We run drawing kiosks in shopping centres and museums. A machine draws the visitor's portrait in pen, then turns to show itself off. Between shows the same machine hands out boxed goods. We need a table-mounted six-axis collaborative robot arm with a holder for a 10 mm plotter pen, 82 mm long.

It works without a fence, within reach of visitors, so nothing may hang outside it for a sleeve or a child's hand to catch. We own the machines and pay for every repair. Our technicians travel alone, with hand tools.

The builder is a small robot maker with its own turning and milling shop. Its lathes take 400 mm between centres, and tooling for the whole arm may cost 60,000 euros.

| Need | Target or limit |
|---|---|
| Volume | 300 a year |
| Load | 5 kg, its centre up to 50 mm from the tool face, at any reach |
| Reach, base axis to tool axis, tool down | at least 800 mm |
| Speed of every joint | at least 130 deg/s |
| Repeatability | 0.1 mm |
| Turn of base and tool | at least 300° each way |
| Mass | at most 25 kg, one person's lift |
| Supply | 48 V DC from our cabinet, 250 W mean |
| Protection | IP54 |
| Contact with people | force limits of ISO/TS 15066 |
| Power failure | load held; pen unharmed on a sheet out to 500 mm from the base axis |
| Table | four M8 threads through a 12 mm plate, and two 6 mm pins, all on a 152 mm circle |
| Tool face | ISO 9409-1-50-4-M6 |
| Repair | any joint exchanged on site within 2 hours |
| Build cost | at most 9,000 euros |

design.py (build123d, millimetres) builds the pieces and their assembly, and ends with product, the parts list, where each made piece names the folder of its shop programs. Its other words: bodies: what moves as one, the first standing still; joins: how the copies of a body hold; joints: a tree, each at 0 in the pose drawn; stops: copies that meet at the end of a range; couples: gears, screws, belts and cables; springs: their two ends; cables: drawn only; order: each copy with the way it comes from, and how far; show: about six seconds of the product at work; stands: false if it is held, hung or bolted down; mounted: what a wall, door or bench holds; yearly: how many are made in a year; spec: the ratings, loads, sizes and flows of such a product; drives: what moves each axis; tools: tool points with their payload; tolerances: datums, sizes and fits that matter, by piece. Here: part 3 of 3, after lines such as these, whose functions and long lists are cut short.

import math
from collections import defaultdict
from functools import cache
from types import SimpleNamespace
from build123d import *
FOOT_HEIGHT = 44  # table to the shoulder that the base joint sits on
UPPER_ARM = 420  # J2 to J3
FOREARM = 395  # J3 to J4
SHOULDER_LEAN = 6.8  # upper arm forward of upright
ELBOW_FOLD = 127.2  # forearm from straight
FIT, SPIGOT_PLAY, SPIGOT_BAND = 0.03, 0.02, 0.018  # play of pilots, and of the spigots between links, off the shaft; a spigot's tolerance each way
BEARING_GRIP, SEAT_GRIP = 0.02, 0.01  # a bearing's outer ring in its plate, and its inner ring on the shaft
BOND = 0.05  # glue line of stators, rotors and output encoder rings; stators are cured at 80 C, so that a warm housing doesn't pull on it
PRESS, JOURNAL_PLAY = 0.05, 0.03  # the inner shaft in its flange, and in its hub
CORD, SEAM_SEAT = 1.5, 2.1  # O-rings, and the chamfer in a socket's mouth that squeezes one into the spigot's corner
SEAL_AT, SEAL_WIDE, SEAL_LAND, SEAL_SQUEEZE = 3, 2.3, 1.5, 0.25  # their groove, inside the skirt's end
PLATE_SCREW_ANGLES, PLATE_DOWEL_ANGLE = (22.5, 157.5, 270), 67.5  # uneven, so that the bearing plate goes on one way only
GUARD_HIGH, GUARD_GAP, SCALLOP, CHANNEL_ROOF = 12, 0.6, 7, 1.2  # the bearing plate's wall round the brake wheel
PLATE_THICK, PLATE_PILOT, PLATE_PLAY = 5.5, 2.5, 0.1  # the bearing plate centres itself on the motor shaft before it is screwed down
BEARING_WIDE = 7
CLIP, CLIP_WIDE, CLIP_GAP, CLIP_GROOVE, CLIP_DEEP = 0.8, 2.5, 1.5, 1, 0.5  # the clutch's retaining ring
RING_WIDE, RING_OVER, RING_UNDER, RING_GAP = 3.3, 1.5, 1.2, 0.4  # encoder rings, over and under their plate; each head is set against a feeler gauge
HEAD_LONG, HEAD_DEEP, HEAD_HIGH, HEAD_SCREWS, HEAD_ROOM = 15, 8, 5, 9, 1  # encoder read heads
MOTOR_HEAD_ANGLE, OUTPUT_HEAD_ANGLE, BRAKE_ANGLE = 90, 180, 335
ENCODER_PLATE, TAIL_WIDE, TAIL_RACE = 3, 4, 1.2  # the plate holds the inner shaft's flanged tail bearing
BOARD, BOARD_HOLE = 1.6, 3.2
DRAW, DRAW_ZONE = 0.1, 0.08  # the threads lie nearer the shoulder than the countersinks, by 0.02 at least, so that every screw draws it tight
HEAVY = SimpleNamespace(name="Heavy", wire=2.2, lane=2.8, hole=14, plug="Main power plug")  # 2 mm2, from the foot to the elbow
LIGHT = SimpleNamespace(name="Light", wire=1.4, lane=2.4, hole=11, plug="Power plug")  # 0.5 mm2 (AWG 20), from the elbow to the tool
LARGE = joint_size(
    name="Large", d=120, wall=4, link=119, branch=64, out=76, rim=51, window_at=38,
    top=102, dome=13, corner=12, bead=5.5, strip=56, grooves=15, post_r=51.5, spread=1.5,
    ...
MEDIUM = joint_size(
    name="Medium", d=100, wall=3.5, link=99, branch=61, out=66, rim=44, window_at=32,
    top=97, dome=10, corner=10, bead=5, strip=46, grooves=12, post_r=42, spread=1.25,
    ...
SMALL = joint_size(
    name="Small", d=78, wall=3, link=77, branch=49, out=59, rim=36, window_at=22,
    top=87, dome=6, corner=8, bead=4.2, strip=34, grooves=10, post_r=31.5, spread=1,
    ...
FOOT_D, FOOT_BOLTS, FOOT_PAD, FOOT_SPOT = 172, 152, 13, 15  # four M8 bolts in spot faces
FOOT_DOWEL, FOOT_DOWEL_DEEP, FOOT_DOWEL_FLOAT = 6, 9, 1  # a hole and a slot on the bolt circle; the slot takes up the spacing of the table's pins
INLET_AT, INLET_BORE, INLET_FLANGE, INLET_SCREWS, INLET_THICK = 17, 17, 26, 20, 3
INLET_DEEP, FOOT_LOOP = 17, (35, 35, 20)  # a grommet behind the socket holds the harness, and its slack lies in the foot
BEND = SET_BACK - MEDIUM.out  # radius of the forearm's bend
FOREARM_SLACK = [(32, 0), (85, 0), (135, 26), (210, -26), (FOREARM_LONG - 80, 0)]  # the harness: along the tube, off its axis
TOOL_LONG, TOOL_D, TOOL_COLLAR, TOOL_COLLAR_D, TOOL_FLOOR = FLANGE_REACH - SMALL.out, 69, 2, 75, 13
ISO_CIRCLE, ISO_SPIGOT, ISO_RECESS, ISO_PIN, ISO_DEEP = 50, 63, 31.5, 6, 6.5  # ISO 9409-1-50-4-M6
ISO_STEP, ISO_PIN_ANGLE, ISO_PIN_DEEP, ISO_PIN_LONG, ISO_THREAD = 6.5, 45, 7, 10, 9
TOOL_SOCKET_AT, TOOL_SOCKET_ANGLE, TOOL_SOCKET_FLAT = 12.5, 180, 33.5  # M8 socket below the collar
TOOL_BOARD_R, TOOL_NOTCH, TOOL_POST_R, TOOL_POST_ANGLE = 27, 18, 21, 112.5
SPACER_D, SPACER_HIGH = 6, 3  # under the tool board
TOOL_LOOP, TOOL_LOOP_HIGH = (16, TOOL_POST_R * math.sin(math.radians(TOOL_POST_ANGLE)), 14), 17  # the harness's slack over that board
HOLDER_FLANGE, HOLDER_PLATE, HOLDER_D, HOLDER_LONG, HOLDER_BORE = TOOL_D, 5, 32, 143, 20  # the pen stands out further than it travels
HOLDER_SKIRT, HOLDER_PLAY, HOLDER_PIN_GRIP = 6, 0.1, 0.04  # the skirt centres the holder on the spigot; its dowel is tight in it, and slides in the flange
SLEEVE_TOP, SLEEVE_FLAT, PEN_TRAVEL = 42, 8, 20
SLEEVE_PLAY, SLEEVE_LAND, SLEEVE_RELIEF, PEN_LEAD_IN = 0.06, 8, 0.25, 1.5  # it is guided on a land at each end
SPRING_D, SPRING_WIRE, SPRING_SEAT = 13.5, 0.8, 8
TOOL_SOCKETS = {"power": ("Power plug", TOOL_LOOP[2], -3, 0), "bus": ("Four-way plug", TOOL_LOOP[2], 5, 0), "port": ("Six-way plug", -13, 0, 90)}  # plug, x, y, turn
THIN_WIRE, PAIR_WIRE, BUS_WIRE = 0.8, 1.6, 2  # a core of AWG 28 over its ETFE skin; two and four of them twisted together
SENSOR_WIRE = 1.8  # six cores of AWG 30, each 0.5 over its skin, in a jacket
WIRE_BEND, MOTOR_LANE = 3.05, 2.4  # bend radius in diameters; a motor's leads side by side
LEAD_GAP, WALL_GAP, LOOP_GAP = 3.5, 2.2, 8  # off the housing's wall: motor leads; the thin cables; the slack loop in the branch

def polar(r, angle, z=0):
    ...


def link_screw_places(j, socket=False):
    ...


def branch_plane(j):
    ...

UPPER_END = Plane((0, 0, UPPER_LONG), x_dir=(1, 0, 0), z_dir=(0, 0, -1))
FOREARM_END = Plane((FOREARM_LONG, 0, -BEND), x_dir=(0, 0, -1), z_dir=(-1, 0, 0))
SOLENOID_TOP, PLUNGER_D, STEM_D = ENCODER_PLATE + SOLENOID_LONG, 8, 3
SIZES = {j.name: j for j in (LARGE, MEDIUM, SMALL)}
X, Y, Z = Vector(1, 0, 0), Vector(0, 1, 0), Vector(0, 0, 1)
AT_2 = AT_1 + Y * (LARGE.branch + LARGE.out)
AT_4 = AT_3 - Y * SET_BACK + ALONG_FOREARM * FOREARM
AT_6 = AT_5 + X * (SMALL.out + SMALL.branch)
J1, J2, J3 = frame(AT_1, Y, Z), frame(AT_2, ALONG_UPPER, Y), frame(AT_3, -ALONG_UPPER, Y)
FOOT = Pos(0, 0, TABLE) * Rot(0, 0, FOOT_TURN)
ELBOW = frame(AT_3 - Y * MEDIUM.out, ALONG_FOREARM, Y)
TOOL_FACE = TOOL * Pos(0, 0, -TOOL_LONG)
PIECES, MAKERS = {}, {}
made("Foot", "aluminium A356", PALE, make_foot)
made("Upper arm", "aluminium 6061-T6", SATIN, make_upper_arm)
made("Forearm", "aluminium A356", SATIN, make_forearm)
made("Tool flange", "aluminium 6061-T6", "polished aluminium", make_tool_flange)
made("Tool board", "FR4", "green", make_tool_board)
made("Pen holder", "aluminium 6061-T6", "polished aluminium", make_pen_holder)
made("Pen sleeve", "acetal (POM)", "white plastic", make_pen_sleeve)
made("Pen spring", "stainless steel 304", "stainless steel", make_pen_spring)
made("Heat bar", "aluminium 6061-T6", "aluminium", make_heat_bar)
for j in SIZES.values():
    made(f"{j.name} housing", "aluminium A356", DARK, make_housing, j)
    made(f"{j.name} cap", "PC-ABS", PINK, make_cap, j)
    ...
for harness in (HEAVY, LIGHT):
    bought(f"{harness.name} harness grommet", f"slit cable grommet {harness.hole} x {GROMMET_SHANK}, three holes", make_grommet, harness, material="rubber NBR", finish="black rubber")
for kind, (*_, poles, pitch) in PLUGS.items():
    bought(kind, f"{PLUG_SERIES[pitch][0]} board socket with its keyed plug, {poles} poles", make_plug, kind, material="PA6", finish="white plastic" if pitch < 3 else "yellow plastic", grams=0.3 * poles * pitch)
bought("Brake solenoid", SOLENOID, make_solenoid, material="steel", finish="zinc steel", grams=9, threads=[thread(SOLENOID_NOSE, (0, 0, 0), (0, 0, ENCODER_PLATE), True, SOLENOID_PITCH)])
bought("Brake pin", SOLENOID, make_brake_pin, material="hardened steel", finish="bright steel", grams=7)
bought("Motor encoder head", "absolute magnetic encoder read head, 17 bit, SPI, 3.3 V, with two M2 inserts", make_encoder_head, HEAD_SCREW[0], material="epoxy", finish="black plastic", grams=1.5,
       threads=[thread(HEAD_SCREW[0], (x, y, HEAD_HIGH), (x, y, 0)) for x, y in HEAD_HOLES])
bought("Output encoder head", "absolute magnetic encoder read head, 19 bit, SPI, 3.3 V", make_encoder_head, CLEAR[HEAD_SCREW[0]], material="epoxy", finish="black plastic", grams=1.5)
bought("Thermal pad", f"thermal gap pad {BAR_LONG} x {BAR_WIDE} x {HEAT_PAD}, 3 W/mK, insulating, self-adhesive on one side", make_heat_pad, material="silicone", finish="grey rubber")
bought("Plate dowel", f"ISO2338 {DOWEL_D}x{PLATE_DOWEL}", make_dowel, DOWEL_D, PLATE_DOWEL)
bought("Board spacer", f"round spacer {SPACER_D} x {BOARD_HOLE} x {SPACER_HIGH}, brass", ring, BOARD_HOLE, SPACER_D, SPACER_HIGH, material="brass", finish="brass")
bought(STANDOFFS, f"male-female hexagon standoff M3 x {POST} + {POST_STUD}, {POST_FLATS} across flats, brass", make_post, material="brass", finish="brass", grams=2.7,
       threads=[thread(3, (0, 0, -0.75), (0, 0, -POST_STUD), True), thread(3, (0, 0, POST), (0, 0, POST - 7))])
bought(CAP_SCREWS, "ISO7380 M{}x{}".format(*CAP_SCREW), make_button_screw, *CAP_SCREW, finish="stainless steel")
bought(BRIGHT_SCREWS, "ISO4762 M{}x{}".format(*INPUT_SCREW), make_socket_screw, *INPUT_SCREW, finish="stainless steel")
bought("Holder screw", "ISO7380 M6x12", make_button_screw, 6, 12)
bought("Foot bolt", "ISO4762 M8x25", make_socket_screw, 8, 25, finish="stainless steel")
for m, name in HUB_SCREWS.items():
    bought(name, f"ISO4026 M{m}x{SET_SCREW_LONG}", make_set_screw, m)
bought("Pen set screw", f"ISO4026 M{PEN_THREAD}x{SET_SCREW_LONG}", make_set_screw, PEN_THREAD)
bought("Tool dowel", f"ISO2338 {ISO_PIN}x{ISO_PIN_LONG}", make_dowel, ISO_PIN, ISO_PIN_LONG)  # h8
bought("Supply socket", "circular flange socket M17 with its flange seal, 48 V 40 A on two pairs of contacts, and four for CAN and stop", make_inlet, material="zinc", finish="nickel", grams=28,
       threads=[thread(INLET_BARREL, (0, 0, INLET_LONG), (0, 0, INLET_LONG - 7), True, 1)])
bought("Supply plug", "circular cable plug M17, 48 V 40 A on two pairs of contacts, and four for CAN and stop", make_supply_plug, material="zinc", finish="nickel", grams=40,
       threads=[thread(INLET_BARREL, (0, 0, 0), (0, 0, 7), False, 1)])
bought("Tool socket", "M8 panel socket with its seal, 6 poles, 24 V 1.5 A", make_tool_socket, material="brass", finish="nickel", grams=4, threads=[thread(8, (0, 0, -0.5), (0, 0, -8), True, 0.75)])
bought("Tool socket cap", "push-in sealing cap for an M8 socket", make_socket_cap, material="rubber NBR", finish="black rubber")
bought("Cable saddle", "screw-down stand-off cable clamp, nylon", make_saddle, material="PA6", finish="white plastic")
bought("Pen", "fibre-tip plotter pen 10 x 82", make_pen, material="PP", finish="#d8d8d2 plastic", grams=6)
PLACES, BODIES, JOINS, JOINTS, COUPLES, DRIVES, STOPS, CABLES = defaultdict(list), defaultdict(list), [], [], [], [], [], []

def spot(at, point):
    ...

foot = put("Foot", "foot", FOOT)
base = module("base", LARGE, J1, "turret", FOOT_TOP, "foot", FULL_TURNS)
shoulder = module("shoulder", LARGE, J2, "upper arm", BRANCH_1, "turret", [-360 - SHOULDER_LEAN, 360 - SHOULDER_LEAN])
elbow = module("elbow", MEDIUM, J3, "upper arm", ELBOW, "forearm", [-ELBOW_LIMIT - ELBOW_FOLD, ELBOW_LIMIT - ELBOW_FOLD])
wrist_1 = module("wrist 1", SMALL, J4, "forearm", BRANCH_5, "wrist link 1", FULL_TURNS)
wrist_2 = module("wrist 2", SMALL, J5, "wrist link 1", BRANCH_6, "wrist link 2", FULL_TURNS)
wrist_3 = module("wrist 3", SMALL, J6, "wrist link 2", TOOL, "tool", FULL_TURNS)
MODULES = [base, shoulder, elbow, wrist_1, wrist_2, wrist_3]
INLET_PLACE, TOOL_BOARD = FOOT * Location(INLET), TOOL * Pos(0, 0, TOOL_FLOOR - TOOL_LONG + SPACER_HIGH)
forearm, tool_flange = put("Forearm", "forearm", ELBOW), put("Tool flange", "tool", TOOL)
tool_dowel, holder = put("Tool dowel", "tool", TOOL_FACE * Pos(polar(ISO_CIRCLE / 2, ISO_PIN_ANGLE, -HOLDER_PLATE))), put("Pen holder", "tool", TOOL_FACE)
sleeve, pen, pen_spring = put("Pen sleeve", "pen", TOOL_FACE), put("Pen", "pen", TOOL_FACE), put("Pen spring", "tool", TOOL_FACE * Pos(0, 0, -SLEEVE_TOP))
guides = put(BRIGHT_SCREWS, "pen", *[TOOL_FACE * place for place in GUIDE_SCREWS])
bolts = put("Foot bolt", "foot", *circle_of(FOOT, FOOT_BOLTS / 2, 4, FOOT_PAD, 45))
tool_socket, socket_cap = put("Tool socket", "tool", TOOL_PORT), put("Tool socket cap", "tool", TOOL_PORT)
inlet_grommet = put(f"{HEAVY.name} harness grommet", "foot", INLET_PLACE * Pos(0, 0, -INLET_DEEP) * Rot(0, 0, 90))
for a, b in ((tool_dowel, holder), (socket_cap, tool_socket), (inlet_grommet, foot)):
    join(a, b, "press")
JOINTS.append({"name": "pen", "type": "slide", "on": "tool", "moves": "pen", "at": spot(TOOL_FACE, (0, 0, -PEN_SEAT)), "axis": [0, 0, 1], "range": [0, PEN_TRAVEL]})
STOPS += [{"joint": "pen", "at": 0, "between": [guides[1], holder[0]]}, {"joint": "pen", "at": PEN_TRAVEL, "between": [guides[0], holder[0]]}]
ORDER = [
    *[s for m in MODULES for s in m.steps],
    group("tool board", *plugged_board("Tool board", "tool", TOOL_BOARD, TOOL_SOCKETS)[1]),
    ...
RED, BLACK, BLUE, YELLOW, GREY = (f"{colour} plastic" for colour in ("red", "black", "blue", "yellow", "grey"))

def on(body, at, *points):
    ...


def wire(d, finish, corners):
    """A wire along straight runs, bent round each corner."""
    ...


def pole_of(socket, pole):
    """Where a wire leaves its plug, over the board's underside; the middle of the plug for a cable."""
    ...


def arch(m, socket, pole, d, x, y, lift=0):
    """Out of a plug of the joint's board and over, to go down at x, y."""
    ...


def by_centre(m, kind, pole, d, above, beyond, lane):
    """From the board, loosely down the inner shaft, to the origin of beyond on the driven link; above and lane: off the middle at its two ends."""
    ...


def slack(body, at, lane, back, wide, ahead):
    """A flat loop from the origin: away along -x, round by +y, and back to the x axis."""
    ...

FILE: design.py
def by_side(m, kind, pole, d, lane):
    """From the board down the wall and through the window into the branch."""
    j = m.j
    return arch(m, f"side {kind}", pole, d, j.way_r, lane, 2.5 if pole is None else 0) + on(m.case, m.at, (j.way_r, lane, j.window_at), (j.r + LOOP_GAP, lane, j.window_at))


def to_next(m, following, kind, pole, d, lane):
    """Through a joint and a slack loop in the branch that it carries, to the board there."""
    j = following.j
    loop = following.at * Location(branch_plane(j).offset(j.r + LOOP_GAP - j.branch))
    return by_centre(m, kind, pole, d, lane, loop, -lane) + slack(m.driven, loop, -lane, *j.loop) + by_side(following, kind, pole, d, -lane)[::-1]


def to_rim(m, angle, lane):
    return polar(m.j.room - WALL_GAP, angle) + polar(lane, angle + 90)


IN_FOOT, IN_FOREARM, IN_TOOL = FOOT * Pos(0, 0, INLET_AT) * Rot(0, 0, 180), ELBOW * Pos(0, 0, -22), TOOL_BOARD * Pos(0, 0, BOARD + TOOL_LOOP_HIGH)
for kind, pole, finish, side in (("power", 1, RED, -1), ("power", 0, BLACK, 1), ("bus", None, BLUE, 0)):
    d, lane = HEAVY.wire if side else BUS_WIRE, side * HEAVY.lane
    wire(d, finish, by_centre(base, kind, pole, d, lane, IN_FOOT, lane) + slack("foot", IN_FOOT, lane, *FOOT_LOOP) + on("foot", INLET_PLACE, (lane, 0, -8)))
    wire(d, finish, to_next(shoulder, base, kind, pole, d, lane))
    wire(d, finish, by_side(shoulder, kind, pole, d, -lane) + on("upper arm", J2, (UPPER_ARM / 2, 0, 2 * lane)) + by_side(elbow, kind, pole, d, -lane)[::-1])
    d, lane = LIGHT.wire if side else BUS_WIRE, side * LIGHT.lane
    wire(d, finish, by_centre(elbow, kind, pole, d, lane, IN_FOREARM, -lane) + on("forearm", ELBOW, *[(x, -lane, off - BEND) for x, off in FOREARM_SLACK])
         + by_side(wrist_1, kind, pole, d, -lane)[::-1])
    for m, following in ((wrist_1, wrist_2), (wrist_2, wrist_3)):
        wire(d, finish, to_next(m, following, kind, pole, d, lane))
    end = pole_of(TOOL_SOCKETS[kind], pole)
    wire(d, finish, by_centre(wrist_3, kind, pole, d, lane, IN_TOOL, lane) + slack("tool", IN_TOOL, lane, *TOOL_LOOP)[:-1] + on("tool", IN_TOOL, (end.X, end.Y, 0)) + on("tool", TOOL_BOARD, end))
for m in MODULES:
    j, over = m.j, m.j.z_encoder + ENCODER_PLATE + HEAD_HIGH / 2
    r, low, high = j.room - LEAD_GAP, *((j.z_plate + 2.5,) * 2 if j.from_front else (j.z_plate - 1.9, j.z_plate + 4.4))  # through the channel under the brake wheel
    leads = [("motor", pole, j.wire, (pole - 1) * MOTOR_LANE, finish) for pole, finish in enumerate((YELLOW, RED, BLACK))]
    for socket, pole, d, y, finish in [*leads, ("thermistor", None, PAIR_WIRE, math.copysign(1.8 * MOTOR_LANE, j.sockets["thermistor"][1]), GREY)]:
        wire(d, finish, arch(m, socket, pole, d, -r, y) + on(m.case, m.at, (-r, y, high), (-j.lead_r, y, low), (-j.lead_r, y, j.z_stack_end + j.coil)))
    x, y, _ = to_rim(m, MOTOR_HEAD_ANGLE, -1.5)
    wire(SENSOR_WIRE, GREY, arch(m, "motor encoder", None, SENSOR_WIRE, x, y) + on(m.case, m.at, *[(x, r, j.z_encoder - HEAD_HIGH / 2) for r in (y, j.head_r + HEAD_DEEP)]))
    side = -j.head_r - HEAD_DEEP / 2
    wire(SENSOR_WIRE, GREY, arch(m, "output encoder", None, SENSOR_WIRE, -x, y) + on(m.case, m.at, (-x, y, over), polar(j.head_r + 6, 120, over), (side, 12, over), (side, HEAD_LONG / 2, over)))
    for pole, finish in enumerate((RED, BLACK)):
        end = polar(j.pin_r + 1.3 * (pole - 0.5), BRAKE_ANGLE, j.z_encoder + SOLENOID_TOP) + polar(3.9, BRAKE_ANGLE + 90)
        wire(THIN_WIRE, finish, arch(m, "brake", pole, THIN_WIRE, end.X, end.Y) + on(m.case, m.at, end))
port, socket_back = pole_of(TOOL_SOCKETS["port"], None), Vector(8 - TOOL_SOCKET_FLAT, 0, TOOL_LONG - TOOL_FLOOR - SPACER_HIGH - TOOL_SOCKET_AT)
wire(THIN_WIRE, GREY, on("tool", TOOL_BOARD, port, port + Z * 4, (-TOOL_NOTCH - 2, 0, port.Z + 4), (-TOOL_NOTCH - 2, 0, socket_back.Z), socket_back))


def pen_at(right, back, lift=0, **wrist):
    """The joints' angles that hold the pen upright, so far from where it stands."""
    x, y = AT_6.X + right, AT_6.Y + back
    reach = math.sqrt(x**2 + y**2 - AT_6.Y**2)
    out, up = reach - (AT_6.X - AT_4.X), AT_4.Z + lift - AT_2.Z
    fold = math.acos((out**2 + up**2 - UPPER_ARM**2 - FOREARM**2) / (2 * UPPER_ARM * FOREARM))
    lean = math.atan2(out, up) - math.atan2(FOREARM * math.sin(fold), UPPER_ARM + FOREARM * math.cos(fold))
    angles = {"base": math.degrees(math.atan2(y, x) - math.atan2(AT_6.Y, reach)), "shoulder": math.degrees(lean) - SHOULDER_LEAN, "elbow": math.degrees(fold) - ELBOW_FOLD}
    angles["wrist 1"] = angles["shoulder"] + angles["elbow"] + wrist.get("nod", 0)
    return {name: round(angle, 1) for name, angle in {**angles, "wrist 2": wrist.get("tilt", 0), "wrist 3": wrist.get("spin", 0)}.items()}


SHOW = [*[{"move": pen_at(right, back), "seconds": 0.5} for right, back in ((90, 0), (90, -90), (0, -90), (0, 0))],
        {"move": pen_at(20, 0, 90), "seconds": 0.5},
        {"move": pen_at(20, -400, 260, nod=-40, tilt=50, spin=360), "seconds": 1.7},
        {"move": pen_at(20, 0, 90), "seconds": 1.5},
        {"move": pen_at(0, 0), "seconds": 0.5}]


def held_to(datums, *features):
    return {"general": "ISO 2768-mK", "datums": [list(point) for point in datums], "features": [{"at": [round(v, 3) for v in at], **band} for at, band in features]}


def link_fit(j, at, socket):
    """A socket or a spigot, with its ring of screw holes."""
    d, into = (j.spigot, 1) if socket else (j.spigot - SPIGOT_PLAY, 2.5)
    holes = [(at * place * Pos(0, 0, (j.spigot - j.groove) / 2 + (into if socket else -into))).position for place in link_screw_places(j, socket)]
    return [((at * Pos(0, d / 2, SEAM_SEAT + 1)).position, H6 if socket else {"size": [-SPIGOT_BAND, SPIGOT_BAND]}), *[(hole, RING_PLACE) for hole in holes]]


H7, H6, SHAFT_H7, SHAFT_H6, SHAFT_JS6 = ({"size": size} for size in ("H7", "H6", "h7", "h6", "js6"))
PIN_PLACE, RING_PLACE, IN_LINE, LEVEL = {"size": "H7", "position": 0.03}, {"position": DRAW_ZONE}, {"position": 0.03}, {"place": 0.05}
TOLERANCES = {
    "Tool flange": held_to([polar(ISO_CIRCLE / 2, 20, -TOOL_LONG), (ISO_RECESS / 2, 0, 2 - TOOL_LONG)], ((ISO_RECESS / 2, 0, 2 - TOOL_LONG), H7),
                           ((ISO_SPIGOT / 2, 0, 2 - TOOL_LONG), {"size": "h8", **IN_LINE}), (polar(ISO_CIRCLE / 2, ISO_PIN_ANGLE, 2 - TOOL_LONG), PIN_PLACE),
                           *link_fit(SMALL, Location(), False)),
    "Pen holder": held_to([polar(ISO_CIRCLE / 2, 20), ((ISO_SPIGOT + HOLDER_PLAY) / 2, 0, 2)], (((ISO_SPIGOT + HOLDER_PLAY) / 2, 0, 2), H7),
                          (polar(ISO_CIRCLE / 2, ISO_PIN_ANGLE, -2), PIN_PLACE), ((0, HOLDER_BORE / 2, 10 - HOLDER_LONG), H7)),
    "Pen sleeve": held_to([(HOLDER_BORE / 2 - 2, 0, -HOLDER_LONG)], *[((0, (HOLDER_BORE - SLEEVE_PLAY) / 2, z), {"size": "h8"}) for z in (-SLEEVE_TOP - 3, 3 - HOLDER_LONG)]),
    "Foot": held_to([polar(FOOT_BOLTS / 2, 20)], *link_fit(LARGE, Pos(0, 0, FOOT_HEIGHT), False),
                    *[(at, {"size": [0.02, 0.038], "position": 0.1}) for at in (polar(FOOT_BOLTS / 2, 90, 2), (0, -(FOOT_BOLTS + FOOT_DOWEL_FLOAT + FOOT_DOWEL) / 2, 2))]),  # E8, for the table's pins
    "Upper arm": held_to([(LARGE.link / 2 - 1, 0, 0), (0, LARGE.spigot / 2, SEAM_SEAT + 1)], *link_fit(LARGE, Location(), True), *link_fit(MEDIUM, Location(UPPER_END), True)),
    "Forearm": held_to([(MEDIUM.link / 2 - 1, 0, 0)], *link_fit(MEDIUM, Location(), False), *link_fit(SMALL, Location(FOREARM_END), True))}
for j in SIZES.values():
    seat, socket, pilot = (j.gear_body / 2, 0, j.z_seat + 3), (0, j.spigot / 2, SEAM_SEAT + 1), (0, (j.input + FIT) / 2, -2)
    stator = [((0, (j.stator + BOND) / 2, j.z_stack + 2), H7)] if j.from_front else []
    TOLERANCES[f"{j.name} housing"] = held_to([polar(j.gear_circle / 2, 15, j.z_seat), seat], (seat, H7), ((0, j.pilot / 2, j.z_plate - 2), H7), *stator,
                                              ((0, j.skirt_bore / 2, j.z_skirt + SEAL_AT), {"size": "H8", "ra": 0.8}), ((0, j.r - 1, j.z_skirt), LEVEL), ((0, j.room - 1, j.z_plate), LEVEL),
                                              *link_fit(j, Location(branch_plane(j)), False))
    bearing = (0, (j.bearing_outer - BEARING_GRIP) / 2, 2)
    TOLERANCES[f"{j.name} bearing plate"] = held_to([(0, j.plate_r - 1, 0), bearing], (bearing, H6), ((0, (j.pilot - PLATE_PLAY) / 2, -1), SHAFT_H7),
                                                    (polar(j.plate_r - 1, 210, PLATE_THICK + GUARD_HIGH), LEVEL),
                                                    *[(polar(j.post_r, PLATE_DOWEL_ANGLE + half, PLATE_THICK + GUARD_HIGH - 2), PIN_PLACE) for half in (0, 180)])
    TOLERANCES[f"{j.name} output flange"] = held_to([(j.link / 2 - 1, 0, 0), socket], *link_fit(j, Location(), True),
                                                    ((0, (j.output + FIT) / 2, j.z_face + j.out + 1), H7), ((0, j.journal / 2, j.spigot_long + 2), {**H7, **IN_LINE}),
                                                    ((0, j.link / 2 - 1, j.cup_long), LEVEL), ((0, j.output / 2 - 1, j.z_face + j.out), LEVEL),
                                                    ((0, j.seal_floor / 2, j.seal_at + 1), {"size": "h9"}))
    TOLERANCES[f"{j.name} motor shaft"] = held_to([polar(j.input_circle / 2, 30), pilot], (pilot, H7), ((0, (j.rotor_bore - BOND) / 2, j.z_stack - j.z_input), SHAFT_H7),
                                                  ((0, (j.bearing + SEAT_GRIP) / 2, j.z_deck - 3 - j.z_input), {**SHAFT_JS6, **IN_LINE}),
                                                  ((0, j.clutch / 2, j.z_ring + 1 - j.z_input), {**SHAFT_H6, **IN_LINE}),
                                                  ((0, j.bearing / 2 + 1, j.z_deck - BEARING_WIDE - j.z_input), LEVEL),
                                                  *[((0, j.clutch / 2 - 0.3, z - j.z_input), LEVEL) for z in (j.z_clip + CLIP, j.z_ring + RING_WIDE)])
    press, tail, journal = (0, (j.journal + PRESS) / 2, 2), (0, (j.journal + SEAT_GRIP) / 2, j.z_tail + 1 - j.z_floor), (0, (j.journal - JOURNAL_PLAY) / 2, j.z_hub + 1 - j.z_floor)
    TOLERANCES[f"{j.name} inner shaft"] = held_to([(0, j.tube / 2 - 0.2, j.floor), press], (press, SHAFT_H6), (tail, {**SHAFT_JS6, **IN_LINE}), (journal, SHAFT_H7))
    bore = (j.journal / 2, 0, 2)
    TOLERANCES[f"{j.name} encoder hub"] = held_to([(j.journal / 2 + TAIL_RACE - 0.4, 0, j.tail_lip - RING_OVER), bore], (bore, H7), (((j.ring_bore - BOND) / 2, 0, 2), {**SHAFT_H7, **IN_LINE}))
    tail_seat = ((j.tail_outer - BEARING_GRIP) / 2, 0, 1)
    TOLERANCES[f"{j.name} encoder plate"] = held_to([(j.pin_r - 8, 0, 0), tail_seat], (tail_seat, H6), *[(polar(j.post_r, PLATE_DOWEL_ANGLE + half, 1), PIN_PLACE) for half in (0, 180)])

@cache
def shape_of(piece):
    maker, sizes = MAKERS[piece]
    return maker(*sizes)


def copies(piece):
    return [place * shape_of(piece) for place in PLACES[piece]]


if __name__ == "__main__":
    assembly = Compound(children=[
        *copies("Foot"),  # Foot
        *copies("Upper arm"),  # Upper arm
        *copies("Forearm"),  # Forearm
        *copies("Tool flange"),  # Tool flange
        *copies("Tool board"),  # Tool board
        *copies("Pen holder"),  # Pen holder
        *copies("Pen sleeve"),  # Pen sleeve
        *copies("Pen spring"),  # Pen spring
        *copies("Heat bar"),  # Heat bar
        *copies("Large housing"),  # Large housing
        *copies("Large cap"),  # Large cap
        *copies("Large cap gasket"),  # Large cap gasket
        *copies("Large band"),  # Large band
        *copies("Large slide ring"),  # Large slide ring
        *copies("Large output flange"),  # Large output flange
        *copies("Large inner shaft"),  # Large inner shaft
        *copies("Large motor shaft"),  # Large motor shaft
        *copies("Large bearing plate"),  # Large bearing plate
        *copies("Large brake wheel"),  # Large brake wheel
        *copies("Large tab washer"),  # Large tab washer
        *copies("Large encoder plate"),  # Large encoder plate
        *copies("Large encoder hub"),  # Large encoder hub
        *copies("Large drive board"),  # Large drive board
        *copies("Large reducer housing"),  # Large reducer housing
        *copies("Large reducer output"),  # Large reducer output
        *copies("Large reducer input"),  # Large reducer input
        *copies("Large stator"),  # Large stator
        *copies("Large stator windings"),  # Large stator windings
        *copies("Large rotor"),  # Large rotor
        *copies("Large bearing inner ring"),  # Large bearing inner ring
        *copies("Large bearing outer ring"),  # Large bearing outer ring
        *copies("Large brake lining"),  # Large brake lining
        *copies("Large brake wave spring"),  # Large brake wave spring
        *copies("Large retaining ring"),  # Large retaining ring
        *copies("Large motor encoder ring"),  # Large motor encoder ring
        *copies("Large output encoder ring"),  # Large output encoder ring
        *copies("Large tail bearing inner ring"),  # Large tail bearing inner ring
        *copies("Large tail bearing outer ring"),  # Large tail bearing outer ring
        *copies("Large shaft grommet"),  # Large shaft grommet
        *copies("Large seam O-ring"),  # Large seam O-ring
        *copies("Large slide O-ring"),  # Large slide O-ring
        *copies("Link screw M4x12, thread lock"),  # Link screw M4x12, thread lock
        *copies("Link dowel 3x12"),  # Link dowel 3x12
        *copies("Socket screw M4x16, thread lock"),  # Socket screw M4x16, thread lock
        *copies("Socket screw M4x14, thread lock"),  # Socket screw M4x14, thread lock
        *copies("Socket screw M3x8, thread lock"),  # Socket screw M3x8, thread lock
        *copies("Socket screw M3x12, thread lock"),  # Socket screw M3x12, thread lock
        *copies("Socket screw M2x8, thread lock"),  # Socket screw M2x8, thread lock
        *copies("Medium housing"),  # Medium housing
        *copies("Medium cap"),  # Medium cap
        *copies("Medium cap gasket"),  # Medium cap gasket
        *copies("Medium band"),  # Medium band
        *copies("Medium slide ring"),  # Medium slide ring
        *copies("Medium output flange"),  # Medium output flange
        *copies("Medium inner shaft"),  # Medium inner shaft
        *copies("Medium motor shaft"),  # Medium motor shaft
        *copies("Medium bearing plate"),  # Medium bearing plate
        *copies("Medium brake wheel"),  # Medium brake wheel
        *copies("Medium tab washer"),  # Medium tab washer
        *copies("Medium encoder plate"),  # Medium encoder plate
        *copies("Medium encoder hub"),  # Medium encoder hub
        *copies("Medium drive board"),  # Medium drive board
        *copies("Medium reducer housing"),  # Medium reducer housing
        *copies("Medium reducer output"),  # Medium reducer output
        *copies("Medium reducer input"),  # Medium reducer input
        *copies("Medium stator"),  # Medium stator
        *copies("Medium stator windings"),  # Medium stator windings
        *copies("Medium rotor"),  # Medium rotor
        *copies("Medium bearing inner ring"),  # Medium bearing inner ring
        *copies("Medium bearing outer ring"),  # Medium bearing outer ring
        *copies("Medium brake lining"),  # Medium brake lining
        *copies("Medium brake wave spring"),  # Medium brake wave spring
        *copies("Medium retaining ring"),  # Medium retaining ring
        *copies("Medium motor encoder ring"),  # Medium motor encoder ring
        *copies("Medium output encoder ring"),  # Medium output encoder ring
        *copies("Medium tail bearing inner ring"),  # Medium tail bearing inner ring
        *copies("Medium tail bearing outer ring"),  # Medium tail bearing outer ring
        *copies("Medium shaft grommet"),  # Medium shaft grommet
        *copies("Medium seam O-ring"),  # Medium seam O-ring
        *copies("Medium slide O-ring"),  # Medium slide O-ring
        *copies("Link screw M3x8, thread lock"),  # Link screw M3x8, thread lock
        *copies("Link dowel 3x8"),  # Link dowel 3x8
        *copies("Socket screw M3x16, thread lock"),  # Socket screw M3x16, thread lock
        *copies("Small housing"),  # Small housing
        *copies("Small cap"),  # Small cap
        *copies("Small cap gasket"),  # Small cap gasket
        *copies("Small band"),  # Small band
        *copies("Small slide ring"),  # Small slide ring
        *copies("Small output flange"),  # Small output flange
        *copies("Small inner shaft"),  # Small inner shaft
        *copies("Small motor shaft"),  # Small motor shaft
        *copies("Small bearing plate"),  # Small bearing plate
        *copies("Small brake wheel"),  # Small brake wheel
        *copies("Small tab washer"),  # Small tab washer
        *copies("Small encoder plate"),  # Small encoder plate
        *copies("Small encoder hub"),  # Small encoder hub
        *copies("Small drive board"),  # Small drive board
        *copies("Small reducer housing"),  # Small reducer housing
        *copies("Small reducer output"),  # Small reducer output
        *copies("Small reducer input"),  # Small reducer input
        *copies("Small stator"),  # Small stator
        *copies("Small stator windings"),  # Small stator windings
        *copies("Small rotor"),  # Small rotor
        *copies("Small bearing inner ring"),  # Small bearing inner ring
        *copies("Small bearing outer ring"),  # Small bearing outer ring
        *copies("Small brake lining"),  # Small brake lining
        *copies("Small brake wave spring"),  # Small brake wave spring
        *copies("Small retaining ring"),  # Small retaining ring
        *copies("Small motor encoder ring"),  # Small motor encoder ring
        *copies("Small output encoder ring"),  # Small output encoder ring
        *copies("Small tail bearing inner ring"),  # Small tail bearing inner ring
        *copies("Small tail bearing outer ring"),  # Small tail bearing outer ring
        *copies("Small shaft grommet"),  # Small shaft grommet
        *copies("Small seam O-ring"),  # Small seam O-ring
        *copies("Small slide O-ring"),  # Small slide O-ring
        *copies("Socket screw M3x10, thread lock"),  # Socket screw M3x10, thread lock
        *copies("Heavy harness grommet"),  # Heavy harness grommet
        *copies("Light harness grommet"),  # Light harness grommet
        *copies("Main power plug"),  # Main power plug
        *copies("Motor plug"),  # Motor plug
        *copies("Power plug"),  # Power plug
        *copies("Two-way plug"),  # Two-way plug
        *copies("Three-way plug"),  # Three-way plug
        *copies("Four-way plug"),  # Four-way plug
        *copies("Six-way plug"),  # Six-way plug
        *copies("Brake solenoid"),  # Brake solenoid
        *copies("Brake pin"),  # Brake pin
        *copies("Motor encoder head"),  # Motor encoder head
        *copies("Output encoder head"),  # Output encoder head
        *copies("Thermal pad"),  # Thermal pad
        *copies("Plate dowel"),  # Plate dowel
        *copies("Board spacer"),  # Board spacer
        *copies("Standoff, thread lock"),  # Standoff, thread lock
        *copies("Cap screw, nylon patch"),  # Cap screw, nylon patch
        *copies("Stainless screw M3x8, thread lock"),  # Stainless screw M3x8, thread lock
        *copies("Holder screw"),  # Holder screw
        *copies("Foot bolt"),  # Foot bolt
        *copies("Hub set screw, thread lock"),  # Hub set screw, thread lock
        *copies("Small hub set screw, thread lock"),  # Small hub set screw, thread lock
        *copies("Pen set screw"),  # Pen set screw
        *copies("Tool dowel"),  # Tool dowel
        *copies("Supply socket"),  # Supply socket
        *copies("Supply plug"),  # Supply plug
        *copies("Tool socket"),  # Tool socket
        *copies("Tool socket cap"),  # Tool socket cap
        *copies("Cable saddle"),  # Cable saddle
        *copies("Pen"),  # Pen
    ])

product = {
    "name": "Six-axis collaborative robot arm with pen holder",
    "yearly": 300,
    "pieces": PIECES,
    "bodies": dict(BODIES),
    "joins": JOINS,
    "joints": JOINTS,
    "stops": STOPS,
    "couples": COUPLES,
    "drives": DRIVES,
    "tools": [{"on": tool_flange[0], "at": spot(TOOL_FACE, (0, 0, 0)), "payload_kg": 5}],
    "springs": [{"copy": pen_spring[0], "from": ["tool", spot(TOOL_FACE, (0, 0, -SPRING_SEAT))], "to": ["pen", spot(TOOL_FACE, (0, 0, -SLEEVE_TOP))]}],
    "cables": CABLES,
    "order": ORDER,
    "show": SHOW,
    "tolerances": TOLERANCES,
    "stands": False,
    "mounted": foot + bolts,
    "spec": {"grams": 21000,
             "ip": 54,  # bolted to a closed table, with the supply plugged and the tool socket plugged or capped
             "volts": 48, "watts": 250, "mates": [[tool_flange[0], f"PCD {ISO_CIRCLE}"], [foot[0], f"PCD {FOOT_BOLTS}"]]},
}
